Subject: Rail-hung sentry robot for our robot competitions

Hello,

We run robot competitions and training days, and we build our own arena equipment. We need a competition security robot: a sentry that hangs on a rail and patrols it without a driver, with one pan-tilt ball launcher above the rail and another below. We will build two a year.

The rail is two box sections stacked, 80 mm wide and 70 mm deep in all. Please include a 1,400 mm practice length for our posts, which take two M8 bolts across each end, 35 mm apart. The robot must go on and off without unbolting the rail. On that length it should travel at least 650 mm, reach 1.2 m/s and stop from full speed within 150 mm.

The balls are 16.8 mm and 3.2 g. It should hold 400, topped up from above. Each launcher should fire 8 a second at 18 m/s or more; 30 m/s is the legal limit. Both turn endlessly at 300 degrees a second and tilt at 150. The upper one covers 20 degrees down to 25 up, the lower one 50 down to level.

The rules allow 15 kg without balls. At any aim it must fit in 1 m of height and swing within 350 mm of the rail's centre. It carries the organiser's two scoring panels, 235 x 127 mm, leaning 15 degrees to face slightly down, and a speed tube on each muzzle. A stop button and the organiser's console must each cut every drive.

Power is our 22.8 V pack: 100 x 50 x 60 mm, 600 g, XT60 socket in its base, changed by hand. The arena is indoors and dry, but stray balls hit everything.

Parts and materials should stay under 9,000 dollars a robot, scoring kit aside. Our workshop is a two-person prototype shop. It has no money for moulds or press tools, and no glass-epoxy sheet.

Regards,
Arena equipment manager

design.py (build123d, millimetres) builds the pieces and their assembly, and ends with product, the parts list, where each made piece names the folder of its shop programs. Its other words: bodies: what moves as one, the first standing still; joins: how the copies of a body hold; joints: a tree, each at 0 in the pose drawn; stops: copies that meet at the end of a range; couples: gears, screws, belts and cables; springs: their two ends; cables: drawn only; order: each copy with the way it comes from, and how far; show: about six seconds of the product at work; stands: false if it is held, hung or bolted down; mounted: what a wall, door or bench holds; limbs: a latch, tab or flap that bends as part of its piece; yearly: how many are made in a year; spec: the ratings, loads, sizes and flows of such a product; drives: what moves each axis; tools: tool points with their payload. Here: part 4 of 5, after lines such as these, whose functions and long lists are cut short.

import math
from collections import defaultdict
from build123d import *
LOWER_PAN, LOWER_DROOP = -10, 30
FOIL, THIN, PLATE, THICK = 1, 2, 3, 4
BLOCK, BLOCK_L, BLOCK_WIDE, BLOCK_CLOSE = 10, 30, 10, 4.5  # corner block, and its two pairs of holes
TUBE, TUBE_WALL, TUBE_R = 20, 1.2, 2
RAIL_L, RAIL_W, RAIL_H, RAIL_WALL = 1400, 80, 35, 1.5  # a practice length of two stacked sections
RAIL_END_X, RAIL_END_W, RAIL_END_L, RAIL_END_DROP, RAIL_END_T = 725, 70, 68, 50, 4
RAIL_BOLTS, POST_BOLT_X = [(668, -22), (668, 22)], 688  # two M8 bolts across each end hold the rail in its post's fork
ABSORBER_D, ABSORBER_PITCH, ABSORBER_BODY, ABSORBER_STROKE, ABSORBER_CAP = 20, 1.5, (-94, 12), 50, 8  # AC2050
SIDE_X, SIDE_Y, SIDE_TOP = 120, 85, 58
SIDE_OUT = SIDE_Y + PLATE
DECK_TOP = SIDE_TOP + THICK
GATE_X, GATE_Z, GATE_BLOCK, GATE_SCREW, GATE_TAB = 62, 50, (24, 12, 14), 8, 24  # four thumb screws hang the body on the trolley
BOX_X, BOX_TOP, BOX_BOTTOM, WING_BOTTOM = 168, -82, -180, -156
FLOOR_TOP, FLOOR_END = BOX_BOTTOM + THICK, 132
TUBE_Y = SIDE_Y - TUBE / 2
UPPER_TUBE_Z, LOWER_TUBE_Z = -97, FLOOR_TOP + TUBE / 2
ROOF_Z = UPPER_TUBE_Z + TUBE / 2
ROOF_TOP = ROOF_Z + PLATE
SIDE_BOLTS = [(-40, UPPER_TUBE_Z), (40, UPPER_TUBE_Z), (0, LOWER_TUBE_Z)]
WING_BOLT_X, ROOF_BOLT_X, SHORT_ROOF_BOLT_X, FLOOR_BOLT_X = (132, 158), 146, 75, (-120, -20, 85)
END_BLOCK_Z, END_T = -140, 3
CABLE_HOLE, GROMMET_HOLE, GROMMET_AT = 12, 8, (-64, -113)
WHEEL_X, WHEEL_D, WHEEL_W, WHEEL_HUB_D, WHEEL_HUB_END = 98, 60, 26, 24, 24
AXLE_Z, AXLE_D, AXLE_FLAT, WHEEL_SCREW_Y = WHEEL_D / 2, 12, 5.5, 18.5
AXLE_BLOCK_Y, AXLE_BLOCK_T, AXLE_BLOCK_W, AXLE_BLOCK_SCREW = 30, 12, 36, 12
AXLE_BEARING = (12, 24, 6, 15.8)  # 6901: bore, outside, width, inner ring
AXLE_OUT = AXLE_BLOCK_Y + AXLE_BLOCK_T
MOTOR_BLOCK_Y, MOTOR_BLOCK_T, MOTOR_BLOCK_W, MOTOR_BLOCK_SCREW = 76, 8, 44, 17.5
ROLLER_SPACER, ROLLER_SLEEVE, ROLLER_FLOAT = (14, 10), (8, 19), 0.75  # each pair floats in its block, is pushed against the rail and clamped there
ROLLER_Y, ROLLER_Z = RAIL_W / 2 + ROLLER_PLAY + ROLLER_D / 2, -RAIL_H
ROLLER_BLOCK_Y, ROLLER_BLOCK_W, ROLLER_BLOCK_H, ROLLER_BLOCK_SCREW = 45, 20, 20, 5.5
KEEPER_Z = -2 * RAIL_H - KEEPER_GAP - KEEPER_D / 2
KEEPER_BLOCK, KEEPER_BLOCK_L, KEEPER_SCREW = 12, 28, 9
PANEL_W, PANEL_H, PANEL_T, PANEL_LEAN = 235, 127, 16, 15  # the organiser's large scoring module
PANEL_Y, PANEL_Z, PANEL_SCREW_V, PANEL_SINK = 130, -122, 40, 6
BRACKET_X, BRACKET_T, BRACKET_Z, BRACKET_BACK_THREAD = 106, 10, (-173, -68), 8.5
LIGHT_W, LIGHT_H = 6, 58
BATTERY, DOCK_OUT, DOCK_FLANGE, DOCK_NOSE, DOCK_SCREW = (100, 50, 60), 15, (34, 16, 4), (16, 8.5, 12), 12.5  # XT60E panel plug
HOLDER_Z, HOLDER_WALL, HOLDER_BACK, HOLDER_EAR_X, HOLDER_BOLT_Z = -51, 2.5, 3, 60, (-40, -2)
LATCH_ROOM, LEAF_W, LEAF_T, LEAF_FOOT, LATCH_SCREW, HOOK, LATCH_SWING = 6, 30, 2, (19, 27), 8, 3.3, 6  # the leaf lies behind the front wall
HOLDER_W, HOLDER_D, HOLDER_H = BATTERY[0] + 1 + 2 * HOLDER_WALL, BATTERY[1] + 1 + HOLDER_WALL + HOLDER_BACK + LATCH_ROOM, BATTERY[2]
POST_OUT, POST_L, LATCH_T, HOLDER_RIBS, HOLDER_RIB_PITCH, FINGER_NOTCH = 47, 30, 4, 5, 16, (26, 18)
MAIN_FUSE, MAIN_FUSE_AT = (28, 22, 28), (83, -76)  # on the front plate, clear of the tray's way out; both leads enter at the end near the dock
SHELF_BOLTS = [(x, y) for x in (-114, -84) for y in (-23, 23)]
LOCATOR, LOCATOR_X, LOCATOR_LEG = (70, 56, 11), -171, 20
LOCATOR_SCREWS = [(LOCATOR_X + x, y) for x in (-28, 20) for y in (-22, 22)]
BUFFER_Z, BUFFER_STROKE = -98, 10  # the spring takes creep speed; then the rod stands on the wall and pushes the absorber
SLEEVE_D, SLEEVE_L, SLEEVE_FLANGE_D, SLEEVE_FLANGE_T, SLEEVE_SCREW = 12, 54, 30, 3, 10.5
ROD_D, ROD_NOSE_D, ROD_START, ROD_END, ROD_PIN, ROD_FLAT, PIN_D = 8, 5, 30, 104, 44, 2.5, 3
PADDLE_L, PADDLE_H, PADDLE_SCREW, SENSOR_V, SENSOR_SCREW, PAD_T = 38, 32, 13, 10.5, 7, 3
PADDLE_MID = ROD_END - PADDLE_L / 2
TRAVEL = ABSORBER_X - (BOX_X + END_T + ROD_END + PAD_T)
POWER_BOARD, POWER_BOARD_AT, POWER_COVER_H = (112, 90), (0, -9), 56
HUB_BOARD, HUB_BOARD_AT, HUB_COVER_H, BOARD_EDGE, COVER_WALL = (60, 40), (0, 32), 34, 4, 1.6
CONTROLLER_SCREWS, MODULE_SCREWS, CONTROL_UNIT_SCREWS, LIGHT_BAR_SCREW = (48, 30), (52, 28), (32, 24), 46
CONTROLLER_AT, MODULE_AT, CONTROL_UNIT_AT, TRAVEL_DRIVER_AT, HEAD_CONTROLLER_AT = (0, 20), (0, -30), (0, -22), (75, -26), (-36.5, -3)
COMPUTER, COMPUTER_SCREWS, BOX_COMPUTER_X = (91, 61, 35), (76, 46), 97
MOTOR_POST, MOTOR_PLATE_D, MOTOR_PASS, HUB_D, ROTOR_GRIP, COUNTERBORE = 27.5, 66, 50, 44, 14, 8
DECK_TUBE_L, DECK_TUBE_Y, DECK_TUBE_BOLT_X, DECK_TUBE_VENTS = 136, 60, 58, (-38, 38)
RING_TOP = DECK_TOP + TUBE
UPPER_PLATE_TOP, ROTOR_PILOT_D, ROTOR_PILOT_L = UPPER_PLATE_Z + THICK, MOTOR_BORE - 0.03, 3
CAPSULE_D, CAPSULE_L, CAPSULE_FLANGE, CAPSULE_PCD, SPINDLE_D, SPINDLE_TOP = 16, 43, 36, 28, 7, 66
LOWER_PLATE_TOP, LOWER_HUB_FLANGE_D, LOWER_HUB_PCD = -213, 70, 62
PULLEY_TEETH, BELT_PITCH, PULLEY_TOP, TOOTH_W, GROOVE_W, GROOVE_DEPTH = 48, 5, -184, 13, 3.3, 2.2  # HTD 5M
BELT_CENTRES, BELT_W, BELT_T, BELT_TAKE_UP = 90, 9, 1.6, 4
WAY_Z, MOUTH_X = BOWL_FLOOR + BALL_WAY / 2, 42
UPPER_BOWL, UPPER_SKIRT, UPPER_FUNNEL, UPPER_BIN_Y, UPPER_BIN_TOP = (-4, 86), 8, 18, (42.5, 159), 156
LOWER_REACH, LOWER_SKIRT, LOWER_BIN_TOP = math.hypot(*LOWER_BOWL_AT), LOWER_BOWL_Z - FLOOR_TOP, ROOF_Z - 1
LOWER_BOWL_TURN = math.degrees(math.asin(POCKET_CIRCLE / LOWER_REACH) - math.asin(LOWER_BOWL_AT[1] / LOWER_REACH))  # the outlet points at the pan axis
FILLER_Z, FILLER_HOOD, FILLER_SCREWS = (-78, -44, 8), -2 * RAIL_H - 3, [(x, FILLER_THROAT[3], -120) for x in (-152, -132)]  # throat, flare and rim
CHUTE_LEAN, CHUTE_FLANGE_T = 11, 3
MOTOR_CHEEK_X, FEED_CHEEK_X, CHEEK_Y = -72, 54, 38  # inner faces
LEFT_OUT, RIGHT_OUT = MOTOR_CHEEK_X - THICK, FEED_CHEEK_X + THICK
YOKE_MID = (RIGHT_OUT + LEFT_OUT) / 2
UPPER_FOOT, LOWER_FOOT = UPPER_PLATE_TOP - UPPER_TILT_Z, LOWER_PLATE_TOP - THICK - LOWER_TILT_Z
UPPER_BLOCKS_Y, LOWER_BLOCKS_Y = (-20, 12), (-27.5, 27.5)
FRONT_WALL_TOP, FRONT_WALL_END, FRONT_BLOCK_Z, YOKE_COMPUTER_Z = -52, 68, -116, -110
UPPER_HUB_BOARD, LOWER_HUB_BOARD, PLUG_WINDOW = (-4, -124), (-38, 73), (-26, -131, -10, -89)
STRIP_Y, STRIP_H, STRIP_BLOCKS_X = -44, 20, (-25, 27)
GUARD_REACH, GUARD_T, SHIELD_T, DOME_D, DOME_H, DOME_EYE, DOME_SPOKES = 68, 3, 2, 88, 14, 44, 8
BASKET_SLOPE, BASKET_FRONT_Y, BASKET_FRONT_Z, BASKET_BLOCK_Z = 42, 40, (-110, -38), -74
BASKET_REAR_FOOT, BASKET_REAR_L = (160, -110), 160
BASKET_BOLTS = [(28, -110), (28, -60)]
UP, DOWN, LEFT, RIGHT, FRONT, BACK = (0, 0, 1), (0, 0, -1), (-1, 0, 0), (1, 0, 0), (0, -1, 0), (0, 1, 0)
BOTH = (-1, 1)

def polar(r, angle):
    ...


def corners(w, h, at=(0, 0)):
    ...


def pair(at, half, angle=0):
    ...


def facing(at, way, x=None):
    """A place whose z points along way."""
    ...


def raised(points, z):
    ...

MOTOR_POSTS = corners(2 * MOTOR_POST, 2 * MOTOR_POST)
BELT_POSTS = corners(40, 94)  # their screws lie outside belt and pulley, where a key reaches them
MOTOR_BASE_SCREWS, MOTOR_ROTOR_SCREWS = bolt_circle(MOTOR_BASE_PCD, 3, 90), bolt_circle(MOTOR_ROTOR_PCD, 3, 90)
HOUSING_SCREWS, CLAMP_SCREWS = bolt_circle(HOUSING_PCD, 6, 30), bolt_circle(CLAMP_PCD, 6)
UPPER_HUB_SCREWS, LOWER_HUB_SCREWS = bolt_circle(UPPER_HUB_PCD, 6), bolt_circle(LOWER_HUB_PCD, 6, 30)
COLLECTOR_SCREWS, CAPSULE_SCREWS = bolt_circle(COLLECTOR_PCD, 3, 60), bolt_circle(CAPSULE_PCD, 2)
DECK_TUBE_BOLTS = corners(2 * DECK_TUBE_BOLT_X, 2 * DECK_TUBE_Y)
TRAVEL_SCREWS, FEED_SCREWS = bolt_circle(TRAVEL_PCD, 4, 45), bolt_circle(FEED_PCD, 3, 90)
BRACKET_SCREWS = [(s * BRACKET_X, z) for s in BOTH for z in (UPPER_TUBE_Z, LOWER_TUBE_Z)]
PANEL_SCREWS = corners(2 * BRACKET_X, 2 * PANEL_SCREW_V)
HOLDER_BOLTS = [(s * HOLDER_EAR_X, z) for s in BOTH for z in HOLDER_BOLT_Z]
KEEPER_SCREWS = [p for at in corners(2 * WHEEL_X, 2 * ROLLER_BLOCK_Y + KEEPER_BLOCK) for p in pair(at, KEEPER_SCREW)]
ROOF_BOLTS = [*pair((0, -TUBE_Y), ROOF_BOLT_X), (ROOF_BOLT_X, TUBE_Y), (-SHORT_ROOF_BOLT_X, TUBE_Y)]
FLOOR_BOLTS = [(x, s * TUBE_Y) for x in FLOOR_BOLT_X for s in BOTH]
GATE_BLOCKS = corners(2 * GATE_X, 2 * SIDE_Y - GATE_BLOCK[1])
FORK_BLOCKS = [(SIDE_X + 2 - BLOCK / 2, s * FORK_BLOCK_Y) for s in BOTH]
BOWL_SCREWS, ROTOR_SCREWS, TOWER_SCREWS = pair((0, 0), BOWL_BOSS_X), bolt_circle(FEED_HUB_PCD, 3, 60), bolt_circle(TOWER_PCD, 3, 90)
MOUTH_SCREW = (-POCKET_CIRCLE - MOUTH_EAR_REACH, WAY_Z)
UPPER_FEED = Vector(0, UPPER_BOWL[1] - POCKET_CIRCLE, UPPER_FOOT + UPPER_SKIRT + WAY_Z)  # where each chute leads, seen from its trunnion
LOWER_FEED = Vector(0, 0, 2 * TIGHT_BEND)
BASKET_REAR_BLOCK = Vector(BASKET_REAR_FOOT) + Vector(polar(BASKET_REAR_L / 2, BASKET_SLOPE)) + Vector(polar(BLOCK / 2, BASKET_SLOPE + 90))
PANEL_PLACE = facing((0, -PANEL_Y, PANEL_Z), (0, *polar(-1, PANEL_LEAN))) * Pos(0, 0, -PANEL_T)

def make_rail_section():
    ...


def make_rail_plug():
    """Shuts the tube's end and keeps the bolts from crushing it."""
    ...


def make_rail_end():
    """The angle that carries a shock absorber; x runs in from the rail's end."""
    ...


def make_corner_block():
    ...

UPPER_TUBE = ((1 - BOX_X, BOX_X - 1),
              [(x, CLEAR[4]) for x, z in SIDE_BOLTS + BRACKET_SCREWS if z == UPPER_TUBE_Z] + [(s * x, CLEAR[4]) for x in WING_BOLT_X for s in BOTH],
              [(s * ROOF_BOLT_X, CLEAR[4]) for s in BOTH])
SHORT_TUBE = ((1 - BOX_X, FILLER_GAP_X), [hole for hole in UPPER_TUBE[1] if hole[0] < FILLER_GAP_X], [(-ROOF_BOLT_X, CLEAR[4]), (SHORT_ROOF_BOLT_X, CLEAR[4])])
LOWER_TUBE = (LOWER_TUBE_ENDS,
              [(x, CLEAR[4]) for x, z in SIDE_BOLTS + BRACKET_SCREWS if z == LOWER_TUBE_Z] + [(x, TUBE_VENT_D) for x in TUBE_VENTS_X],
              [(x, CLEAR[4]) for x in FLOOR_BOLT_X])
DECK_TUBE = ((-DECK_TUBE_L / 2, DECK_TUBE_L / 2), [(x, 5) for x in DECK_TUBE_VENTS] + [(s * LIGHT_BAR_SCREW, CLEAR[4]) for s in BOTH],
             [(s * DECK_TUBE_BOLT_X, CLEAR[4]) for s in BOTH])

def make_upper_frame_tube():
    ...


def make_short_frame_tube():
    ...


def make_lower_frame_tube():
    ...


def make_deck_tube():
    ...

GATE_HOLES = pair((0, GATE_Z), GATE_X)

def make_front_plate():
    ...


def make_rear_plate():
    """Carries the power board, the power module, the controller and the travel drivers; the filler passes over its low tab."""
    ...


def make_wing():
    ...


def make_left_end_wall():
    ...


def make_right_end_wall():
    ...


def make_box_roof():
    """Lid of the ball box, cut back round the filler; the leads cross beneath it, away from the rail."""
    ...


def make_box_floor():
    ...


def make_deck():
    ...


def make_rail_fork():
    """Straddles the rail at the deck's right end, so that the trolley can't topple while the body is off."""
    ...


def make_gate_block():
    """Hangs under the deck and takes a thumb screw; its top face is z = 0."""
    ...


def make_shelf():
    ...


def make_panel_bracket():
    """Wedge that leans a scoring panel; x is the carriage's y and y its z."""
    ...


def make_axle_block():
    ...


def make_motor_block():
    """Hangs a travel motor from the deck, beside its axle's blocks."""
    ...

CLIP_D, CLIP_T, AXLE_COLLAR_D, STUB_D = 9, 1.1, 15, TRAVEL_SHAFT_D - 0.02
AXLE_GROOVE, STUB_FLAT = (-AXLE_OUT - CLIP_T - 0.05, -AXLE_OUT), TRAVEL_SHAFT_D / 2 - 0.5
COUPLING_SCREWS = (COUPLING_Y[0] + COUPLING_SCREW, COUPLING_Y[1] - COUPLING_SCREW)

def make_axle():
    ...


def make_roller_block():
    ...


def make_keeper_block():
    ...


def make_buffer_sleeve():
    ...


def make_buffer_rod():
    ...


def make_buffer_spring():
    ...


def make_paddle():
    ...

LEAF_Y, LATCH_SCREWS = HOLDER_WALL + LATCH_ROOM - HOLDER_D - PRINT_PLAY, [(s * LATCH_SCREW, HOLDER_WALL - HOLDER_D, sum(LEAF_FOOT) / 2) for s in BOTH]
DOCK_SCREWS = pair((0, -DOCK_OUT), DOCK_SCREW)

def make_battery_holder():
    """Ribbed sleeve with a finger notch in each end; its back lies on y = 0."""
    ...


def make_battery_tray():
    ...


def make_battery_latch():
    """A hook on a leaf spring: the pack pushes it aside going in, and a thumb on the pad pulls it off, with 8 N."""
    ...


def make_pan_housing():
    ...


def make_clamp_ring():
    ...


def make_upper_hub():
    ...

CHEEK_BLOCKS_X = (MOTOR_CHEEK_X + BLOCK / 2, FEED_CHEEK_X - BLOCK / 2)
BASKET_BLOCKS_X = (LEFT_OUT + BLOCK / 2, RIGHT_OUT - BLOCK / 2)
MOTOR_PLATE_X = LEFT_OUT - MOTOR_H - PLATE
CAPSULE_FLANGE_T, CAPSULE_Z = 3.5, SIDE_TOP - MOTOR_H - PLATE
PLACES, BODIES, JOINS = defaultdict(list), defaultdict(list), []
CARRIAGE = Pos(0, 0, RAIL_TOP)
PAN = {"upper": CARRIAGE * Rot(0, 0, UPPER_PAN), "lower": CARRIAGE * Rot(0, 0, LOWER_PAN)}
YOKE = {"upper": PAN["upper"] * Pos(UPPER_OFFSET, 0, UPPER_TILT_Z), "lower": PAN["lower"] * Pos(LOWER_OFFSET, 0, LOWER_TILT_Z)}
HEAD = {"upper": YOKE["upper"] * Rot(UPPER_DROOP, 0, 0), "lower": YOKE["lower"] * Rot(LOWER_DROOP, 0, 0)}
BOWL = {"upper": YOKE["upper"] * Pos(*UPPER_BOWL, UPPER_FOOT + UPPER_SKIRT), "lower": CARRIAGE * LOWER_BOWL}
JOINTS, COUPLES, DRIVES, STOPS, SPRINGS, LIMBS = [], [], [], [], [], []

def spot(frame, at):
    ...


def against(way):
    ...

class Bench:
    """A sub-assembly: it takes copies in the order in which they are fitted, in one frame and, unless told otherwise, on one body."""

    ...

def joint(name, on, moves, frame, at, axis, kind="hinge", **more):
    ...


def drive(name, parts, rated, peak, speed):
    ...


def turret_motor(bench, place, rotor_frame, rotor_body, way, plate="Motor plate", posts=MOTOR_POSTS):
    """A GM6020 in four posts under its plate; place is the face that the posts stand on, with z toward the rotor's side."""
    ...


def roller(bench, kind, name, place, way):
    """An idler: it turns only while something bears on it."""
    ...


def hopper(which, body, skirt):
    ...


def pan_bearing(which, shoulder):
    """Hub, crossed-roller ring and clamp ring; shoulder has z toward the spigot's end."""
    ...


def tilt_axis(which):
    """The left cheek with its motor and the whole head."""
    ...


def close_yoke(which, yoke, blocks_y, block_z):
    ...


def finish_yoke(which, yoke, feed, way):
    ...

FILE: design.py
def upper_turret(robot):
    base = Bench("upper pan plate", YOKE["upper"], "upper pan")
    base.put("Upper pan plate", Pos(0, 0, UPPER_FOOT - THICK))
    blocks = [(x, y, UPPER_FOOT + BLOCK / 2) for x in CHEEK_BLOCKS_X for y in UPPER_BLOCKS_Y]
    for at in blocks:
        base.block(at, BACK, UP, UP)
    base.block_screws(blocks, BACK, DOWN, BLOCK_WIDE, THICK)
    bowl, name = hopper("upper", "upper pan", UPPER_SKIRT)
    bowl.inserts(name, [(MOUTH_X, *MOUTH_SCREW)], RIGHT)
    base.group(bowl, UP, 40)
    base.at(BOWL["upper"]).screws("Screw M3x8", raised(BOWL_SCREWS, -UPPER_SKIRT - THICK), DOWN)
    yoke = robot.at(YOKE["upper"], "upper pan")
    yoke.group(base, UP, 40)
    yoke.at(PAN["upper"]).screws("Screw M3x10", raised(UPPER_HUB_SCREWS, UPPER_PLATE_TOP), UP)
    yoke.group(tilt_axis("upper"), UP, 160)

    front = Bench("yoke front", YOKE["upper"], "upper pan")
    front.put("Yoke front", facing((0, -CHEEK_Y, 0), FRONT))
    blocks = [(x, BLOCK / 2 - CHEEK_Y, FRONT_BLOCK_Z) for x in CHEEK_BLOCKS_X]
    for at in blocks:
        front.block(at, UP, BACK, BACK)
    front.block_screws(blocks, UP, FRONT, BLOCK_WIDE, PLATE)
    front.put("Computer", facing((YOKE_MID, -CHEEK_Y, YOKE_COMPUTER_Z), BACK), BACK, 20)
    front.screws("Screw M3x8", [(x, -CHEEK_Y - PLATE, z) for x, z in corners(*COMPUTER_SCREWS, (YOKE_MID, YOKE_COMPUTER_Z))], FRONT)
    yoke.group(front, RIGHT, 180)
    close_yoke("upper", yoke, UPPER_BLOCKS_Y, UPPER_FOOT + BLOCK / 2)
    for at, way in zip(blocks, (LEFT, RIGHT)):
        yoke.block_screws([at], UP, way, BLOCK_CLOSE, THICK)

    for x, out, way in ((LEFT_OUT - PLATE, LEFT_OUT - PLATE, LEFT), (RIGHT_OUT, RIGHT_OUT + PLATE, RIGHT)):
        yoke.put("Basket side", facing((x, 0, 0), RIGHT), BACK if way == LEFT else way, 70)
        yoke.screws("Screw M3x8", [(out, y, z) for y, z in BASKET_BOLTS], way)
    slope, inward = (0, *polar(1, BASKET_SLOPE)), (0, *polar(1, BASKET_SLOPE + 90))
    for piece, place, centre, long, out in (
            ("Basket front", facing((0, BASKET_FRONT_Y + THIN, BASKET_FRONT_Z[0]), FRONT), (BASKET_FRONT_Y + THIN + BLOCK / 2, BASKET_BLOCK_Z), UP, FRONT),
            ("Basket rear", facing((0, *BASKET_REAR_FOOT), inward) * Pos(0, 0, -THIN), tuple(BASKET_REAR_BLOCK)[:2], slope, against(inward))):
        wall, blocks = Bench(piece.lower(), yoke.frame, yoke.body), [(x, *centre) for x in BASKET_BLOCKS_X]
        name = wall.put(piece, place)
        for at in blocks:
            wall.block(at, long, out, against(out))
        wall.block_screws(blocks, long, out, BLOCK_WIDE, THIN)
        if out == FRONT:
            wall.taped("Feed driver", facing((YOKE_MID, BASKET_FRONT_Y, BASKET_BLOCK_Z + 12), FRONT), FRONT, name)
        yoke.group(wall, UP, 180)
        for at, way in zip(blocks, (LEFT, RIGHT)):
            yoke.block_screws([at], long, way, BLOCK_CLOSE, PLATE)
    finish_yoke("upper", yoke, UPPER_FEED, RIGHT)
    yoke.at(BOWL["upper"]).screws("Screw M3x8", [(MOUTH_X + CHUTE_FLANGE_T, *MOUTH_SCREW)], RIGHT)


def lower_turret(robot):
    base = Bench("lower pan plate", YOKE["lower"], "lower pan")
    base.put("Lower pan plate", Pos(0, 0, LOWER_FOOT))
    z = LOWER_FOOT - BLOCK / 2
    cheeks, strip = [(x, y, z) for x in CHEEK_BLOCKS_X for y in LOWER_BLOCKS_Y], [(x, STRIP_Y + BLOCK / 2, z) for x in STRIP_BLOCKS_X]
    for blocks, long in ((cheeks, BACK), (strip, RIGHT)):
        for at in blocks:
            base.block(at, long, UP, DOWN)
        base.block_screws(blocks, long, UP, BLOCK_WIDE, THICK)
    base.board("Hub board", HUB_BOARD, facing((*LOWER_HUB_BOARD, LOWER_FOOT), DOWN), THICK, "Hub cover")
    ring = base.at(PAN["lower"])
    place = Pos(0, 0, LOWER_PLATE_TOP)
    ring.unit([("Slip ring case", place, None), ("Slip ring core", place * Rot(0, 0, LOWER_BOWL_TURN - LOWER_PAN), "carriage")], UP, 20)
    ring.screws("Screw M3x10", raised(COLLECTOR_SCREWS, LOWER_PLATE_TOP - THICK), DOWN)
    pan, yoke = robot.at(PAN["lower"], "lower pan"), robot.at(YOKE["lower"], "lower pan")
    pan.put("Belt flange", Pos(0, 0, PULLEY_TOP), DOWN, 50)
    pulley = pan.put("Pan pulley", Pos(0, 0, PULLEY_TOP), DOWN, 50)
    belt = robot.put("Belt", Pos(0, 0, PULLEY_TOP - TOOTH_W + 1), None, in_place="wound")  # an endless belt, laid round the pan pulley and slipped up over the drum while its motor is slack
    COUPLES.append({"follows": "lower pan motor", "drive": "lower pan", "between": [pulley, "Motor pulley-1"], "belt": belt})
    pan.group(base, DOWN, 50)
    pan.screws("Cap screw M3x40", raised(LOWER_HUB_SCREWS, LOWER_PLATE_TOP - THICK), DOWN)
    yoke.group(tilt_axis("lower"), DOWN, 100)
    close_yoke("lower", yoke, LOWER_BLOCKS_Y, z)
    yoke.put("Front strip", facing((0, STRIP_Y, LOWER_FOOT), FRONT), LEFT, 160)
    yoke.block_screws(strip, RIGHT, FRONT, BLOCK_CLOSE, THIN)
    finish_yoke("lower", yoke, LOWER_FEED, RIGHT)
    yoke.put("Motor guard", Location(), LEFT, 60)
    yoke.screws("Screw M4x12", [(MOTOR_PLATE_X - GUARD_T, s * MOTOR_POST, MOTOR_POST) for s in BOTH], LEFT)


# ---------------------------------------------------------------- carriage
def box_floor():
    floor = Bench("box floor", CARRIAGE, "carriage")
    floor.put("Box floor", Pos(0, 0, BOX_BOTTOM))
    floor.group(pan_bearing("lower", Pos(0, 0, FLOOR_TOP))[0], UP, 30)
    floor.screws("Screw M3x10", raised(HOUSING_SCREWS, BOX_BOTTOM), DOWN)
    parts, plate = turret_motor(floor, facing((BELT_CENTRES, 0, FLOOR_TOP), DOWN), CARRIAGE, "lower pan motor", UP, "Belt motor plate", BELT_POSTS)
    plate.screws("Screw M4x10", raised(BELT_POSTS, -PLATE), DOWN)
    rotor = floor.at(CARRIAGE * Pos(BELT_CENTRES, 0, 0), "lower pan motor")
    rotor.put("Motor pulley", Pos(0, 0, PULLEY_TOP), DOWN, 30)
    rotor.screws("Cap screw M4x20", [(x, -y, FLOOR_TOP - ROTOR_GRIP) for x, y in MOTOR_ROTOR_SCREWS], DOWN, 40)
    joint("lower pan motor", "carriage", "lower pan motor", CARRIAGE, (BELT_CENTRES, 0, FLOOR_TOP + 15), UP)
    drive("lower pan", parts, 1.2, 2.0, 360)
    bowl, name = hopper("lower", "carriage", LOWER_SKIRT)
    bowl.at(CARRIAGE).inserts(name, FILLER_SCREWS, BACK)
    floor.group(bowl, UP, 100)
    floor.at(BOWL["lower"]).screws("Screw M3x8", raised(BOWL_SCREWS, -LOWER_SKIRT - THICK), DOWN)
    return floor


def guide(side, name, s):
    """A pair of side rollers, screwed into one sleeve that floats in the block until they are tightened."""
    block = Bench(name + " guide", side.frame * Pos(s * WHEEL_X, -ROLLER_Y, ROLLER_Z), "carriage")
    block.put("Roller block", Pos(0, ROLLER_Y - ROLLER_BLOCK_Y, 0) * Rot(0, 0, 180))
    first, face = Bench(name + " sleeve", block.frame, "carriage"), ROLLER_BLOCK_H / 2
    first.put("Roller spacer", Pos(0, 0, face))
    roller(first, "Roller", name + " upper roller", Pos(0, 0, face + ROLLER_SPACER[1]), UP)
    first.put("Roller sleeve", Pos(0, 0, -ROLLER_SLEEVE[1] / 2), DOWN, 20)
    block.group(first, UP, 30)
    block.put("Roller spacer", facing((0, 0, -face), DOWN), DOWN, 20)
    roller(block, "Roller", name + " lower roller", facing((0, 0, -face - ROLLER_SPACER[1]), DOWN), DOWN)
    side.group(block, BACK, 20)
    side.screws("Screw M4x10", [(s * WHEEL_X + t * ROLLER_BLOCK_SCREW, -SIDE_OUT, ROLLER_Z) for t in BOTH], FRONT)


def carriage_side(which):
    """Either side, built as if it were the front."""
    rear = which == "rear"
    side = Bench(which + " side", CARRIAGE * Rot(0, 0, 180 * rear), "carriage")
    plate = side.put(which.capitalize() + " plate", facing((0, -SIDE_Y, 0), FRONT))
    kind, tube = ("Short", SHORT_TUBE) if rear else ("Upper", UPPER_TUBE)
    side.tube(kind + " frame tube", kind + " tube core", Pos(0, -TUBE_Y, UPPER_TUBE_Z), BACK, tube, DOWN)
    side.tube("Lower frame tube", "Lower tube core", Pos(0, -TUBE_Y, LOWER_TUBE_Z) * Rot(0, 0, 180 * rear), BACK, LOWER_TUBE, UP)
    side.bolts("Screw M4x30", [(x, -SIDE_OUT, z) for x, z in SIDE_BOLTS], FRONT, PLATE + TUBE)
    for s in BOTH:
        side.put("Panel bracket", facing((s * BRACKET_X - BRACKET_T / 2, 0, 0), RIGHT), FRONT, 20)
    side.screws("Screw M4x30", [(x, TUBE - SIDE_Y, z) for x, z in BRACKET_SCREWS], BACK)
    ends = [(s * (BOX_X - BLOCK / 2), BLOCK / 2 - SIDE_Y, END_BLOCK_Z) for s in BOTH]
    for s, at in zip(BOTH, ends):
        if s < 0 or not rear:
            side.put("Wing", facing((0, -SIDE_Y, 0), FRONT) if s > 0 else facing((0, -SIDE_OUT, 0), BACK, LEFT), FRONT, 60)
            side.bolts("Screw M4x30", [(s * x, -SIDE_OUT, UPPER_TUBE_Z) for x in WING_BOLT_X], FRONT, PLATE + TUBE)
        side.block(at, UP, RIGHT, BACK)
    side.block_screws(ends, UP, FRONT, BLOCK_CLOSE, PLATE)
    for s in BOTH:
        guide(side, which + " " + ("left", "right")[(s > 0) != rear], s)
    inside = lambda x, z: facing((x, -SIDE_Y, z), BACK)
    if rear:
        side.cased("Controller", inside(*CONTROLLER_AT), BACK, CONTROLLER_SCREWS)
        side.cased("Power module", inside(*MODULE_AT), BACK, MODULE_SCREWS)
        for s in BOTH:
            side.taped("Motor driver", facing((s * TRAVEL_DRIVER_AT[0], -SIDE_OUT, TRAVEL_DRIVER_AT[1]), FRONT, UP), FRONT, plate)
        side.board("Power board", POWER_BOARD, facing((POWER_BOARD_AT[0], -SIDE_OUT, POWER_BOARD_AT[1]), FRONT), PLATE, "Power cover")
    else:
        side.board("Hub board", HUB_BOARD, inside(*HUB_BOARD_AT), PLATE)
        side.cased("Scoring control unit", inside(*CONTROL_UNIT_AT), BACK, CONTROL_UNIT_SCREWS)
        battery_holder(side)
        side.taped("Main fuse", facing((MAIN_FUSE_AT[0], -SIDE_OUT, MAIN_FUSE_AT[1]), FRONT), FRONT, plate)
    panel = Bench(which + " panel", side.frame * PANEL_PLACE, "carriage")
    case, *lights = panel.unit([("Scoring panel", Location(), None)] + [("Panel light", Pos(s * (PANEL_W - LIGHT_W) / 2, 0, 4), None) for s in BOTH])
    JOINS.extend([light, case, "glue"] for light in lights)  # the lights come built into the module
    side.group(panel, FRONT, 30)
    side.at(panel.frame).screws("Screw M4x20", raised(PANEL_SCREWS, PANEL_T - PANEL_SINK), UP)
    return side


def battery_holder(side):
    on, posts = side.at(CARRIAGE * Pos(0, -SIDE_OUT, HOLDER_Z)), pair((0, -POST_OUT), HOLDER_EAR_X)
    on.put("Battery holder", Location(), FRONT, 20)
    side.bolts("Screw M3x12", [(x, -SIDE_OUT - HOLDER_BACK, z) for x, z in HOLDER_BOLTS], FRONT, HOLDER_BACK + PLATE)
    on.step([on.copy("Battery post", Pos(*p)) for p in posts], FRONT, 30)
    on.screws("Screw M3x12", raised(posts, POST_L + 7), UP)
    dock = Bench("battery dock", on.frame, on.body)
    tray = dock.put("Battery tray", Pos(0, 0, -THIN))
    dock.put("Dock plug", Pos(0, -DOCK_OUT, 0), UP, 20)
    dock.screws("Cap screw M3x5", raised(DOCK_SCREWS, -THIN), DOWN)  # no longer, so that they end clear of the pack
    on.group(dock, [(0, -4, 0), (0, 0, -16), (0, -80, 0)])
    on.screws("Screw M3x8", raised(posts, -THIN), DOWN)
    pack = on.put("Battery", Pos(0, -HOLDER_BACK - 0.5 - BATTERY[1] / 2, 0), UP, 120, "battery")
    spring = Bench("battery latch", on.frame, on.body)
    latch = spring.put("Battery latch", Location())
    spring.inserts(latch, LATCH_SCREWS, FRONT)
    on.group(spring, UP, 60)
    on.screws("Screw M3x6", [(x, -HOLDER_D, z) for x, _, z in LATCH_SCREWS], FRONT)  # no longer, for the same reason
    LIMBS.append({"name": "battery latch", "of": latch, "box": [[-HOLDER_W / 2, -HOLDER_D - 10, LEAF_FOOT[1] + LEAF_T], [HOLDER_W / 2, LEAF_Y + HOOK + 1, HOLDER_H + 12]],
                  "at": spot(on.frame, (0, LEAF_Y - LEAF_T / 2, LEAF_FOOT[1] + LEAF_T)), "axis": list(RIGHT), "range": [0, LATCH_SWING]})
    joint("battery", "carriage", "battery", on.frame, (0, -DOCK_OUT, 0), UP, "slide", range=[0, HOLDER_H + 10], comes_out=True, holds_by="hand", after={"battery latch": LATCH_SWING})
    STOPS.append({"joint": "battery", "at": 0, "between": [pack, tray]})


def box_roof():
    roof = Bench("box roof", CARRIAGE, "carriage")
    plate = roof.put("Box roof", Pos(0, 0, ROOF_Z))
    roof.taped("Feed driver", facing((-28, 0, ROOF_Z), DOWN, BACK), DOWN, plate)
    for s, end in zip(BOTH, ("left", "right")):
        for t, which in zip(BOTH, ("front", "rear")):
            keeper = Bench(f"{which} {end} keeper block", CARRIAGE, "carriage")
            keeper.put("Keeper block", Pos(s * WHEEL_X, t * (ROLLER_BLOCK_Y + KEEPER_BLOCK / 2), ROOF_TOP))
            roller(keeper, "Keeper", f"{which} {end} keeper", facing((s * WHEEL_X, t * ROLLER_BLOCK_Y, KEEPER_Z), (0, -t, 0)), (0, -t, 0))
            roof.group(keeper, UP, 20)
    roof.screws("Screw M3x10", raised(KEEPER_SCREWS, ROOF_Z), DOWN)
    roof.put("Computer", facing((BOX_COMPUTER_X, 0, ROOF_Z), DOWN), DOWN, 20)
    roof.screws("Screw M3x8", raised(corners(*COMPUTER_SCREWS, (BOX_COMPUTER_X, 0)), ROOF_TOP), UP)
    return roof


def wheel_set(s, end):
    body = end + " wheel"
    axle = Bench(end + " axle", CARRIAGE * facing((s * WHEEL_X, 0, AXLE_Z), BACK, (s, 0, 0)), body)
    blocks = axle.at(CARRIAGE, "carriage")

    def bearing(z):
        axle.unit([("Axle bearing inner", Pos(0, 0, z), None), ("Axle bearing outer", Pos(0, 0, z), "carriage")], DOWN, 100)

    axle.put("Axle", Location())
    bearing(AXLE_OUT - AXLE_BEARING[2])
    blocks.put("Axle block", facing((s * WHEEL_X, AXLE_BLOCK_Y, AXLE_Z), BACK, LEFT), FRONT, 100)
    wheel = axle.put("Drive wheel", Location(), DOWN, 80)
    axle.screws("Set screw M4x6", [(AXLE_FLAT + 6, 0, WHEEL_SCREW_Y)], RIGHT)
    blocks.put("Axle block", facing((s * WHEEL_X, -AXLE_BLOCK_Y, AXLE_Z), FRONT), FRONT, 40)
    bearing(-AXLE_OUT)
    axle.put("Axle clip", Pos(0, 0, -AXLE_OUT - CLIP_T), LEFT, 30)
    axle.put("Coupling", Location(), UP, 20)
    axle.screws("Set screw M4x8", [(STUB_FLAT + 8, 0, COUPLING_SCREWS[0])], RIGHT)
    joint(body, "carriage", body, axle.frame, (0, 0, 0), UP)
    COUPLES.append({"follows": body, "drive": "travel", "between": [wheel, "Rail section-1"], "friction": True})
    return axle


def travel_motor(s, end):
    motor = Bench(end + " travel motor", CARRIAGE * facing((s * WHEEL_X, MOTOR_BLOCK_Y + MOTOR_BLOCK_T, AXLE_Z), FRONT, (s, 0, 0)), "carriage")
    motor.at(CARRIAGE).put("Motor block", facing((s * WHEEL_X, MOTOR_BLOCK_Y + MOTOR_BLOCK_T, AXLE_Z), FRONT))
    drive("travel", motor.unit([("Travel motor", Location(), None), ("Travel shaft", Location(), end + " wheel")], DOWN, 30), 100, 150, 1400)  # each tyre grips to about 55 N
    motor.screws("Screw M4x16", raised(TRAVEL_SCREWS, MOTOR_BLOCK_T), UP)
    return motor


def trolley():
    """What stands on the rail: the deck with its wheels and motors, and the upper turret."""
    top = Bench("trolley", CARRIAGE, "carriage")
    top.put("Deck", Pos(0, 0, SIDE_TOP))
    top.step([top.copy("Gate block", Pos(*p, SIDE_TOP)) for p in GATE_BLOCKS], DOWN, 20)
    top.screws("Screw M4x12", [(*p, DECK_TOP) for at in GATE_BLOCKS for p in pair(at, GATE_SCREW)], UP)
    shelf = top.put("Shelf", Pos(0, 0, DECK_TOP), UP, 20)
    top.bolts("Screw M3x12", raised(SHELF_BOLTS, DECK_TOP + PLATE), UP, PLATE + THICK)
    top.step([top.copy("Locator leg", Pos(*p, DECK_TOP + PLATE)) for p in LOCATOR_SCREWS], UP, 20)
    top.put("Locator", Pos(LOCATOR_X, 0, DECK_TOP + PLATE + LOCATOR_LEG), UP, 20)
    top.screws("Screw M3x30", raised(LOCATOR_SCREWS, DECK_TOP), DOWN)
    top.taped("Radio receiver", facing((LOCATOR_X - 4, 0, DECK_TOP), DOWN), DOWN, shelf)
    for s, end in zip(BOTH, ("left", "right")):
        top.group(wheel_set(s, end), DOWN, 20)
        top.screws("Screw M4x12", [(s * WHEEL_X + x, y, DECK_TOP) for x, y in corners(2 * AXLE_BLOCK_SCREW, 2 * AXLE_BLOCK_Y + AXLE_BLOCK_T)], UP)
        top.group(travel_motor(s, end), BACK, 40)
        top.screws("Screw M4x12", raised(pair((s * WHEEL_X, MOTOR_BLOCK_Y + MOTOR_BLOCK_T / 2), MOTOR_BLOCK_SCREW), DECK_TOP), UP)
        top.at(CARRIAGE, end + " wheel").screws("Set screw M4x8", [(s * (WHEEL_X + STUB_FLAT + 8), COUPLING_SCREWS[1], AXLE_Z)], (s, 0, 0))
    parts, plate = turret_motor(top, Pos(0, 0, SIDE_TOP), PAN["upper"], "upper pan", DOWN, "Pan motor plate")
    plate.screws("Screw M4x10", raised(MOTOR_POSTS, -PLATE), DOWN)  # tightened last, when the hub's pilot has centred the motor
    drive("upper pan", parts, 1.2, 2.0, 360)
    top.tube("Deck tube", "Deck tube core", Pos(0, -DECK_TUBE_Y, DECK_TOP + TUBE / 2), UP, DECK_TUBE)
    bar = Bench("light bar", CARRIAGE * Pos(0, DECK_TUBE_Y, DECK_TOP + TUBE / 2), "carriage")
    bar.tube("Deck tube", "Deck tube core", Location(), UP, DECK_TUBE)
    bar.put("Light bar", facing((0, TUBE / 2, 0), BACK), BACK, 20)
    bar.screws("Screw M4x25", [(s * LIGHT_BAR_SCREW, -TUBE / 2, 0) for s in BOTH], FRONT)
    top.group(bar, UP, 30)
    blocks = [(*p, DECK_TOP + BLOCK / 2) for p in FORK_BLOCKS]  # they stand in line with the deck tubes, whose cores go in first
    for at in blocks:
        top.block(at, BACK, UP, UP)
    top.block_screws(blocks, BACK, DOWN, BLOCK_WIDE, THICK)
    top.put("Rail fork", facing((SIDE_X + 2, 0, 0), RIGHT), RIGHT, 30)
    top.block_screws(blocks, BACK, RIGHT, BLOCK_CLOSE, THICK)
    hub, name = pan_bearing("upper", facing((0, 0, RING_TOP), DOWN))
    fixed = hub.at(CARRIAGE, "carriage")
    fixed.put("Bearing plate", Pos(0, 0, RING_TOP), UP, 30)
    fixed.screws("Screw M3x10", raised(HOUSING_SCREWS, RING_TOP + THICK), UP)
    top.group(hub, UP, 40)
    top.bolts("Screw M4x35", raised(DECK_TUBE_BOLTS, RING_TOP + THICK), UP, 2 * THICK + TUBE)
    top.at(PAN["upper"], "upper pan").screws("Cap screw M4x20", raised(MOTOR_ROTOR_SCREWS, SIDE_TOP + ROTOR_GRIP), UP, 50)
    bush = top.at(PAN["upper"], "upper pan").put("Spindle bush", Pos(0, 0, SPINDLE_TOP), UP, 40)
    ring = top.unit([("Slip ring capsule", Pos(0, 0, CAPSULE_Z), None), ("Slip ring spindle", Pos(0, 0, CAPSULE_Z), "upper pan")], DOWN, 70)
    JOINS.extend([[bush, name, "press"], [ring[1], bush, "press"]])
    top.screws("Screw M2.5x6", raised(CAPSULE_SCREWS, CAPSULE_Z - CAPSULE_FLANGE_T), DOWN)
    upper_turret(top)
    return top


def end_wall_set(s, end):
    wall = Bench(end + " end", CARRIAGE, "carriage")
    place = facing((min(s * BOX_X, s * (BOX_X + END_T)), 0, 0), RIGHT)
    plate = wall.put(end.capitalize() + " end wall", place)
    wall.put("Grommet", place * Pos(*GROMMET_AT), (s, 0, 0), 10)
    frame, body = CARRIAGE * facing((s * (BOX_X + END_T), 0, BUFFER_Z), (s, 0, 0), FRONT), end + " buffer"
    fixed, rod = wall.at(frame), wall.at(frame, body)
    sleeve = fixed.put("Buffer sleeve", Location(), UP, 20)
    fixed.bolts("Screw M3x12", raised(pair((0, 0), SLEEVE_SCREW), SLEEVE_FLANGE_T), UP, SLEEVE_FLANGE_T + END_T)
    spring = fixed.put("Buffer spring", Location(), UP, 70)
    name = rod.put("Buffer rod", Location(), UP, 60)
    pin = rod.put("Buffer pin", facing((-SLEEVE_D / 2, 0, ROD_PIN), RIGHT), RIGHT, 20)
    rod.put("Paddle", facing((ROD_FLAT, 0, PADDLE_MID), RIGHT, UP), RIGHT, 20)
    rod.screws("Screw M3x8", [(ROD_FLAT + THIN, 0, PADDLE_MID + t * PADDLE_SCREW) for t in BOTH], RIGHT)
    rod.put("Range sensor", facing((ROD_FLAT, s * SENSOR_V, PADDLE_MID), LEFT, UP), LEFT, 20)
    rod.screws("Screw M3x8", [(ROD_FLAT + THIN, s * SENSOR_V, PADDLE_MID + t * SENSOR_SCREW) for t in BOTH], RIGHT)
    pad = rod.put("Buffer pad", facing((0, 0, ROD_END), DOWN), UP, 10)
    JOINS.extend([[pin, name, "press"], [pad, name, "glue"]])  # the pad is self-adhesive
    joint(body, "carriage", body, frame, (0, 0, ROD_PIN), DOWN, "slide", range=[0, BUFFER_STROKE])
    STOPS.extend([{"joint": body, "at": 0, "between": [pin, sleeve]}, {"joint": body, "at": BUFFER_STROKE, "between": [name, plate]}])
    STOPS.append({"joint": "travel", "at": s * TRAVEL, "between": [pad, f"Absorber rod-{1 + (s > 0)}"]})
    SPRINGS.append({"copy": spring, "from": ["carriage", spot(frame, (0, 0, 0))], "to": [body, spot(frame, (0, 0, ROD_START))]})
    return wall


def hanging_body():
    """What hangs round and under the rail: the sides, the ball box and the lower turret."""
    robot = Bench("body", CARRIAGE, "carriage")
    robot.steps.extend(box_floor().steps)
    robot.group(box_roof(), UP, 160)
    for t, which in ((1, "rear"), (-1, "front")):
        robot.group(carriage_side(which), (0, t, 0), 120)
        robot.screws("Screw M4x20", [(x, y, BOX_BOTTOM) for x, y in FLOOR_BOLTS if y * t > 0], DOWN)
        robot.screws("Screw M4x20", [(x, y, ROOF_TOP) for x, y in ROOF_BOLTS if y * t > 0], UP)
    for s, end in zip(BOTH, ("left", "right")):
        robot.group(end_wall_set(s, end), (s, 0, 0), 60)
        robot.block_screws([(s * (BOX_X - BLOCK / 2), t * (SIDE_Y - BLOCK / 2), END_BLOCK_Z) for t in BOTH], UP, (s, 0, 0), BLOCK_WIDE, END_T)
    robot.put("Filler", Location(), UP, 150)
    robot.screws("Screw M3x8", [(x, y + PLATE, z) for x, y, z in FILLER_SCREWS], BACK)
    lower_turret(robot)
    return robot


def absorber(rail, end):
    """Takes the 14 J of a carriage at full speed, and 5.5 J that its wheels push in, in 50 mm, at about 400 N."""
    on, body = rail.at(rail.frame * facing((RAIL_END_X - RAIL_END_T, 0, BUFFER_Z), LEFT)), end + " absorber"
    parts = on.unit([("Absorber body", Location(), None), ("Absorber rod", Location(), body)], UP, 110)
    on.put("Thin nut M20", Location(), UP, 80)
    on.put("Thin nut M20", facing((0, 0, -RAIL_END_T), DOWN), DOWN, 100)
    joint(body, "rail", body, on.frame, (0, 0, 0), DOWN, "slide", range=[0, ABSORBER_STROKE])
    STOPS.extend({"joint": body, "at": at, "between": parts[::-1]} for at in (0, ABSORBER_STROKE))


def on_the_rail():
    """The robot is hung on the finished rail anywhere along it; no lead passes over the rail, and those to the trolley have plugs."""
    rail = Bench("rail", CARRIAGE, "rail")
    JOINS.append([rail.put("Rail section", Pos(0, 0, -level * RAIL_H), DOWN, 20) for level in (0.5, 1.5)] + ["glue"])  # bonded with their sides flush
    joint("travel", "rail", "carriage", CARRIAGE, (0, 0, -RAIL_H), RIGHT, "slide", range=[-TRAVEL, TRAVEL])
    for s, name in zip(BOTH, ("left", "right")):
        end = rail.at(CARRIAGE * Rot(0, 0, 180 * (s < 0)))
        end.step([end.copy("Rail plug", Pos(RAIL_L / 2, 0, -level * RAIL_H)) for level in (0.5, 1.5)], RIGHT, 50)
        end.put("Rail end", Pos(RAIL_END_X, 0, -2 * RAIL_H) * Rot(0, 0, 180), DOWN, 20)
        end.bolts("Cap screw M6x85", raised(RAIL_BOLTS, 0), UP, 2 * RAIL_H + RAIL_END_T)
        absorber(end, name)
    body = hanging_body()
    rail.group(trolley(), UP, 100)
    rail.group(body, DOWN, 160)
    for t in BOTH:
        rail.at(CARRIAGE, "carriage").screws("Thumb screw M5x12", [(x, t * SIDE_OUT, z) for x, z in GATE_HOLES], (0, t, 0))
    return rail.steps


ORDER = on_the_rail()


def copies(piece, shape):
    return [place * shape for place in PLACES[piece]]


# ================================================================ cables
BEND_FACTOR = 3.7
RED_WIRE, BLACK_WIRE = "#b01818 plastic", "black rubber"


def on_carriage(*points):
    return [("carriage", (CARRIAGE * Pos(p)).position) for p in points]


def on_buffer(end, *points):
    return [(end + " buffer", at) for _, at in on_carriage(*points)]


def on_yoke(which, *points):
    return [(which + " pan", (YOKE[which] * Pos(p)).position) for p in points]


def on_head(which, *points):
    return [(which + " head", (HEAD[which] * Pos(p)).position) for p in points]

def cable(d, *runs, finish=BLACK_WIRE):
    """A lead from socket to socket, bent to a radius at each corner between them."""
    way = sum(runs, [])
    legs = [(b - a).normalized() for (_, a), (_, b) in zip(way, way[1:])]
    points = [(*way[0], legs[0])]
    for (body, at), before, after in zip(way[1:], legs, legs[1:]):
        reach = BEND_FACTOR * d * math.tan(math.radians(before.get_angle(after)) / 2)
        points += [(body, at - before * reach, before), (body, at + after * reach, after)]
    points.append((*way[-1], legs[-1]))
    points = points[:1] + [b for a, b in zip(points, points[1:]) if (b[1] - a[1]).length > 1]
    return {"d": d, "finish": finish, "through": [[body, [round(v, 3) for v in at], [round(v, 5) for v in leg]] for body, at, leg in points]}


#   MAIN       30 A fuse beside the battery dock, ahead of all the others
#   TRAVEL     20 A fuse, the scoring kit's power module, relay K1: two travel drivers, 8 A each
#   TURRETS    relay K2, 10 A fuse: the three hub boards with pans, tilts, feeders, head controllers and the upper computer, 8 A
#   LAUNCHERS  relay K3, a 15 A fuse for each turret: its own pair of slip ring ways and its own lead to two drivers, 12.5 A
#   LOGIC      3 A fuse: carriage controller and computer, 1.4 A; it stays on when the stop button is pressed
#   5 V, 1 A from each controller: receiver, range sensors, laser; the cameras are fed by their computer
# Stop: the coils of the three 30 A relays are fed by the power module and return through the stop button, so the button, a broken lead
#   or the scoring kit's console drops every drive. K1 and K2 drop onto 1 ohm resistors, which brake the carriage and the falling heads
#   through the drivers' diodes. No joint has a holding brake; the absorbers at the rail's ends take the carriage's 14 J without them.
# Motors and sensors, with the peak current in their phases
#   travel, 2 x M3508, 15 A             C620 driver on the rear plate, on the carriage controller's own CAN
#   pans and tilts, 4 x GM6020, 2.7 A   driver and encoder built in; power and CAN from the nearest hub board
#   feeders, 2 x M2006, 5.4 A           C610 driver by the hopper; power and CAN from the nearest hub board
#   launch wheels, 4 x 3508, 13.3 A     C620 driver on the launch plate; CAN from the head's controller
#   laser                               upper head's controller, whose inertial sensor steadies the aim, as the lower one's does
#   range sensors, receiver             carriage controller
#   panels, light bar, locator, speed tubes   the scoring kit's own bus, from the power module
# PTFE cores: 6 mm2 from the dock, 1.5 mm2 to the power module, 1 mm2 (22 A) to the travel and launch drivers, 0.5 mm2 (14 A) behind the 10 A fuse
CABLES = [
    # battery dock, plus, to main fuse
    cable(4, on_carriage((4, -103, -56), (4, -103, -73), (70, -103, -73)), finish=RED_WIRE),
    # main fuse to power board
    cable(4, on_carriage((70, -103, -79), (4, -103, -79), (7, 77, -81), (6, 136, -59), (20, 126, -39), (20, 99, -39)), finish=RED_WIRE),
    # battery dock, minus, to power board
    cable(4, on_carriage((-4, -103, -56), (-4, -103, -73), (34, 22, -81), (48, 132, -59), (20, 130, -47), (20, 99, -47))),
    # power board to power module
    cable(4, on_carriage((-43, 99, 29), (-43, 118, 29), (-53, 136, 12), (-60, 99, -4), (-53, 89, -10), (-45, 75, -24), (-31, 75, -24))),
    # power module's travel output to power board
    cable(4, on_carriage((31, 75, -24), (47, 75, -24), (53, 89, -11), (72, 120, -3), (41, 132, 18), (41, 99, 18))),
    # power module's turret and launcher outputs to their relays
    cable(2, on_carriage((-31, 75, -34), (-42, 75, -34), (-46, 72, -18), (-60, 104, 7), (-25, 118, 17), (-25, 99, 17))),
    # power board to stop button
    cable(1.5, on_carriage((-51, 99, -22), (-51, 112, -22), (-18, 131, 4), (-12, 131, 4)), finish=RED_WIRE),
    # stop button back to power board
    cable(1.5, on_carriage((-51, 99, -24), (-51, 114, -24), (-24, 127, -5), (-18, 131, -2), (-12, 131, -2))),
    # power board to hub board
    cable(4, on_carriage((5, 99, -43), (5, 133, -43), (-4, 120, -79), (-9, -49, -80), (-4, -46, 36), (-4, -74, 36))),
    # power board to upper slip ring, for the launcher
    cable(3.5, on_carriage((-22, 99, -43), (-22, 130, -43), (-8, 120, -65), (1, 65, -59), (12, 50, 5), (4, 22, 8), (4, 17, 8))),
    # power board to lower slip ring, for the launcher
    cable(3.5, on_carriage((-35, 99, -43), (-35, 130, -43), (-22, 116, -97), (10, 9, -151), (10, 9, -188))),
    # power board to left travel driver
    cable(3.5, on_carriage((36, 99, -25), (36, 124, -25), (-20, 129, -10), (-59, 129, 7), (-70, 94, 19), (-70, 94, -2))),
    # power board to right travel driver
    cable(3.5, on_carriage((46, 99, -25), (46, 129, -25), (61, 117, 11), (70, 94, 20), (70, 94, -2))),
    # driver to left travel motor
    cable(3.5, on_carriage((-80, 94, -50), (-80, 94, -66), (-87, 114, -66), (-98, 150, 3), (-98, 150, 11))),
    # driver to right travel motor
    cable(3.5, on_carriage((80, 94, -50), (80, 94, -70), (86, 115, -64), (98, 150, 2), (98, 150, 11))),
    # power board to controller
    cable(2.5, on_carriage((42, 99, -44), (42, 125, -44), (63, 105, 2), (42, 77, 12), (29, 77, 12))),
    # power board to computer
    cable(3, on_carriage((33, 99, -44), (33, 122, -44), (41, 123, -62), (39, 72, -77), (34, 10, -104), (52, 10, -104))),
    # controller to computer
    cable(2.5, on_carriage((29, 77, 18), (44, 77, 18), (45, 45, -75), (35, -10, -104), (52, -10, -104))),
    # CAN, controller to hub board
    cable(2, on_carriage((-29, 77, 12), (-42, 77, 12), (-44, 44, -77), (-42, -47, -76), (-19, -54, 26), (-19, -74, 26))),
    # CAN, controller to left travel driver
    cable(2, on_carriage((-29, 77, 22), (-37, 77, 22), (-49, 91, 21), (-76, 94, 8), (-76, 94, -2))),
    # CAN, controller to right travel driver
    cable(2, on_carriage((29, 77, 24), (38, 77, 24), (47, 90, 20), (76, 94, 9), (76, 94, -2))),
    # power module's meter to controller
    cable(2, on_carriage((31, 75, -17), (43, 75, -17), (42, 77, 7), (29, 77, 7))),
    # controller to receiver
    cable(2, on_carriage((-29, 77, 32), (-40, 77, 32), (-125, 40, 57), (-146, 0, 58), (-155, 0, 58))),
    # controller to left range sensor
    cable(2, on_carriage((-29, 77, 17), (-44, 77, 17), (-50, 44, -77), (-61, -17, -101), (-161, -64, -113), (-179, -64, -113)),
          on_buffer("left", (-239, 4, -108), (-246, 4, -108))),
    # controller to right range sensor
    cable(2, on_carriage((29, 77, 30), (43, 77, 30), (53, 44, -78), (111, -26, -78), (161, -64, -113), (179, -64, -113)),
          on_buffer("right", (239, 4, -108), (246, 4, -108))),
    # hub board to upper pan motor
    cable(3, on_carriage((4, -74, 36), (4, -53, 36), (47, -21, 28), (52, 0, 21), (35, 0, 21))),
    # hub board to lower pan motor
    cable(3, on_carriage((19, -74, 36), (19, -50, 36), (66, -46, -87), (132, -31, -127), (144, 0, -139), (125, 0, -139))),
    # hub board to lower feed driver
    cable(3, on_carriage((-19, -74, 36), (-19, -49, 36), (-54, -46, -92), (-28, -35, -90), (-28, -24, -90))),
    # driver to lower feed motor
    cable(3, on_carriage((-28, 24, -90), (-28, 36, -90), (-91, 66, -165), (-105, 15, -158), (-124, 20, -161), (-124, 31, -161))),
    # hub board to upper slip ring
    cable(3.5, on_carriage((-11, -74, 36), (-11, -51, 36), (-10, -44, 5), (-4, -23, 8), (-4, -17, 8))),
    # hub board to lower slip ring
    cable(3.5, on_carriage((11, -74, 36), (11, -48, 36), (19, -47, -85), (10, -9, -156), (10, -9, -188))),
    # computer to lower slip ring
    cable(3, on_carriage((52, 0, -104), (37, 0, -104), (13, 1, -156), (13, 1, -188))),
    # power module to scoring control unit
    cable(2.5, on_carriage((31, 75, -40), (44, 75, -40), (49, 43, -77), (42, -43, -77), (34, -77, -30), (21, -77, -30))),
    # power module to rear panel
    cable(2.5, on_carriage((-31, 75, -41), (-44, 75, -41), (-45, 90, -72), (-45, 128, -72))),
    # power module to light bar
    cable(2.5, on_carriage((31, 75, -33), (44, 75, -33), (84, 69, 62), (74, 77, 72), (64, 77, 72))),
    # light bar to locator
    cable(2.5, on_carriage((-64, 77, 72), (-75, 77, 72), (-126, 0, 90), (-137, 0, 90))),
    # scoring control unit to front panel
    cable(2.5, on_carriage((-21, -77, -30), (-34, -77, -30), (-45, -86, -72), (-45, -128, -72))),
    # scoring control unit to hub board, for the speed tubes
    cable(2, on_carriage((21, -77, -16), (36, -77, -16), (14, -59, 39), (0, -60, 46), (0, -74, 46))),
    # upper turret: slip ring to hub board
    cable(3.5, on_yoke("upper", (-5, 2, -201), (-5, 2, -168), (-105, 28, -139), (-117, -8, -143), (-87, -8, -143))),
    # upper turret: hub board to tilt motor
    cable(3, on_yoke("upper", (-87, -8, -113), (-110, -8, -113), (-117, 18, -59), (-117, 48, -16), (-113, 53, 0), (-113, 35, 0))),
    # upper turret: hub board to computer
    cable(3, on_yoke("upper", (-87, -8, -128), (-113, -8, -128), (-109, 13, -127), (-84, 24, -128), (-74, -20, -120), (-54, -20, -120))),
    # upper turret: hub board to feed driver
    cable(3, on_yoke("upper", (-87, -8, -135), (-117, -8, -135), (-97, 3, -85), (-42, 36, -62), (-33, 36, -62))),
    # upper turret: driver to feed motor
    cable(3, on_yoke("upper", (15, 36, -62), (30, 36, -62), (29, 38, -83), (-7, 28, -128), (-36, 47, -167), (-4, 66, -163), (-4, 75, -163))),
    # upper turret: slip ring to launch driver, through the tilt motor
    cable(3.5, on_yoke("upper", (-5, -2, -201), (-5, -2, -173), (-49, 2, -102), (-145, 15, -29), (-133, 0, -5)),
          on_head("upper", (-50, 0, -5), (-35, 38, 7), (-16, 50, 31), (-16, 19, 31))),
    # upper turret: hub board to controller, through the tilt motor
    cable(2.5, on_yoke("upper", (-87, -8, -105), (-110, -8, -105), (-148, 4, -1)),
          on_head("upper", (-53, 4, -1), (-37, 39, -7), (-44, 38, 14), (-44, 26, 14))),
    # upper turret: hub board to speed tube, through the tilt motor
    cable(2, on_yoke("upper", (-87, -19, -112), (-98, -19, -112), (-109, -11, -102), (-143, -4, -17), (-131, 3, 4)),
          on_head("upper", (-54, 3, 4), (-44, -10, -17), (-38, -107, -17), (-27, -120, 8), (-18, -120, 8))),
    # upper turret: computer to camera, through the tilt motor
    cable(3, on_yoke("upper", (36, -20, -101), (72, -20, -101), (79, -20, -82), (-128, -16, -31), (-139, -2, 4)),
          on_head("upper", (-49, -2, 4), (-44, 42, 1), (-49, 43, 45), (-49, 23, 45))),
    # upper turret: computer to look-down camera, through the tilt motor
    cable(2.5, on_yoke("upper", (36, -20, -119), (71, -20, -119), (76, -3, -116), (-130, 8, -32), (-135, -5, -1)),
          on_head("upper", (-47, -5, -1), (-56, -39, 5), (-64, -72, 22), (0, -74, 67), (0, -92, 67))),
    # upper turret: controller to laser, plus
    cable(1.5, on_head("upper", (-24, -32, 14), (-24, -44, 14), (-70, -69, 13), (-53, -80, 34), (-1, -78, 42), (-1, -86, 42)), finish=RED_WIRE),
    # upper turret: controller to laser, minus
    cable(1.5, on_head("upper", (-27, -32, 14), (-27, -39, 14), (-63, -73, 19), (-45, -78, 38), (1, -61, 42), (1, -86, 42))),
    # upper turret: launch driver to launch driver
    cable(3, on_head("upper", (-10, 19, 31), (-10, 33, 31), (18, 35, 31), (18, 19, 31))),
    # upper turret: CAN, controller to left launch driver
    cable(2, on_head("upper", (-30, 26, 14), (-30, 34, 14), (-29, 47, 24), (-21, 35, 31), (-21, 19, 31))),
    # upper turret: CAN, controller to right launch driver
    cable(2, on_head("upper", (-24, 26, 14), (-24, 39, 14), (10, 29, 31), (10, 19, 31))),
    # upper turret: driver to left launch motor
    cable(3, on_head("upper", (-13, -29, 31), (-13, -58, 31), (-34, -102, 54), (-36, -115, 17), (-36, -97, 17))),
    # upper turret: driver to right launch motor
    cable(3, on_head("upper", (13, -29, 31), (13, -59, 31), (35, -102, 54), (36, -115, 17), (36, -97, 17))),
    # lower turret: slip ring to hub board
    cable(3.5, on_yoke("lower", (8, 21, 75), (8, 21, 62), (-21, 47, 34), (-27, 77, 32), (-27, 77, 59))),
    # lower turret: hub board to tilt motor
    cable(3, on_yoke("lower", (-49, 77, 59), (-49, 77, 39), (-55, 46, 28), (-113, 50, 0), (-113, 35, 0))),
    # lower turret: slip ring to launch driver, through the tilt motor
    cable(3.5, on_yoke("lower", (-4, -13, 75), (-4, -13, 56), (-24, 11, 58), (-74, 43, 45), (-129, 36, 11), (-142, 0, -5)),
          on_head("lower", (-54, 0, -5), (-13, 22, 4), (4, 23, 31), (4, -25, 27), (-22, -25, 31), (-22, -9, 31))),
    # lower turret: hub board to controller, through the tilt motor
    cable(2.5, on_yoke("lower", (-42, 77, 59), (-42, 77, 37), (-57, 46, 37), (-126, 30, 18), (-137, 4, -1)),
          on_head("lower", (-48, 4, -1), (-54, 42, 7), (-36, 36, 14), (-36, 26, 14))),
    # lower turret: hub board to speed tube, through the tilt motor
    cable(2, on_yoke("lower", (-38, 88, 59), (-38, 88, 47), (-43, 53, 36), (-131, 30, 13), (-140, 3, 4)),
          on_head("lower", (-52, 3, 4), (-41, -44, -17), (-37, -107, -17), (-28, -120, 8), (-18, -120, 8))),
    # lower turret: slip ring to camera, through the tilt motor
    cable(3, on_yoke("lower", (-4, 13, 75), (-4, 13, 60), (-80, 48, 38), (-132, 38, 16), (-145, -2, 4)),
          on_head("lower", (-47, -2, 4), (-48, -29, 1), (-72, -54, 17), (-71, -42, 34), (-49, -37, 36), (-49, -57, 36))),
    # lower turret: launch driver to launch driver
    cable(3, on_head("lower", (-27, -9, 31), (-27, -23, 31), (-61, -24, 31), (-61, -9, 31))),
    # lower turret: CAN, controller to left launch driver
    cable(2, on_head("lower", (-51, 26, 14), (-51, 47, 14), (-51, 48, 29), (-51, 39, 29))),
    # lower turret: CAN, controller to right launch driver
    cable(2, on_head("lower", (-24, 26, 14), (-24, 48, 14), (-24, 47, 29), (-24, 39, 29))),
    # lower turret: driver to left launch motor
    cable(3, on_head("lower", (-51, -9, 31), (-51, -16, 31), (-37, -37, 41), (-17, -107, 31), (-36, -115, 17), (-36, -97, 17))),
    # lower turret: driver to right launch motor
    cable(3, on_head("lower", (-33, -9, 31), (-33, -15, 31), (-34, -36, 42), (22, -110, 27), (36, -111, 17), (36, -97, 17))),
]


if __name__ == "__main__":
    assembly = Compound(children=[
        *copies("Rail section", make_rail_section()),  # Rail section
        *copies("Rail end", make_rail_end()),  # Rail end
        *copies("Rail plug", make_rail_plug()),  # Rail plug
        *copies("Front plate", make_front_plate()),  # Front plate
        *copies("Rear plate", make_rear_plate()),  # Rear plate
        *copies("Wing", make_wing()),  # Wing
        *copies("Left end wall", make_left_end_wall()),  # Left end wall
        *copies("Right end wall", make_right_end_wall()),  # Right end wall
        *copies("Box roof", make_box_roof()),  # Box roof
        *copies("Box floor", make_box_floor()),  # Box floor
        *copies("Deck", make_deck()),  # Deck
        *copies("Rail fork", make_rail_fork()),  # Rail fork
        *copies("Shelf", make_shelf()),  # Shelf
        *copies("Upper frame tube", make_upper_frame_tube()),  # Upper frame tube
        *copies("Short frame tube", make_short_frame_tube()),  # Short frame tube
        *copies("Lower frame tube", make_lower_frame_tube()),  # Lower frame tube
        *copies("Deck tube", make_deck_tube()),  # Deck tube
        *copies("Corner block", make_corner_block()),  # Corner block
        *copies("Gate block", make_gate_block()),  # Gate block
        *copies("Panel bracket", make_panel_bracket()),  # Panel bracket
        *copies("Axle block", make_axle_block()),  # Axle block
        *copies("Motor block", make_motor_block()),  # Motor block
        *copies("Axle", make_axle()),  # Axle
        *copies("Roller block", make_roller_block()),  # Roller block
        *copies("Keeper block", make_keeper_block()),  # Keeper block
        *copies("Buffer sleeve", make_buffer_sleeve()),  # Buffer sleeve
        *copies("Buffer rod", make_buffer_rod()),  # Buffer rod
        *copies("Buffer spring", make_buffer_spring()),  # Buffer spring
        *copies("Paddle", make_paddle()),  # Paddle
        *copies("Battery holder", make_battery_holder()),  # Battery holder
        *copies("Battery tray", make_battery_tray()),  # Battery tray
        *copies("Battery latch", make_battery_latch()),  # Battery latch
        *copies("Pan housing", make_pan_housing()),  # Pan housing
        *copies("Clamp ring", make_clamp_ring()),  # Clamp ring
        *copies("Upper hub", make_upper_hub()),  # Upper hub
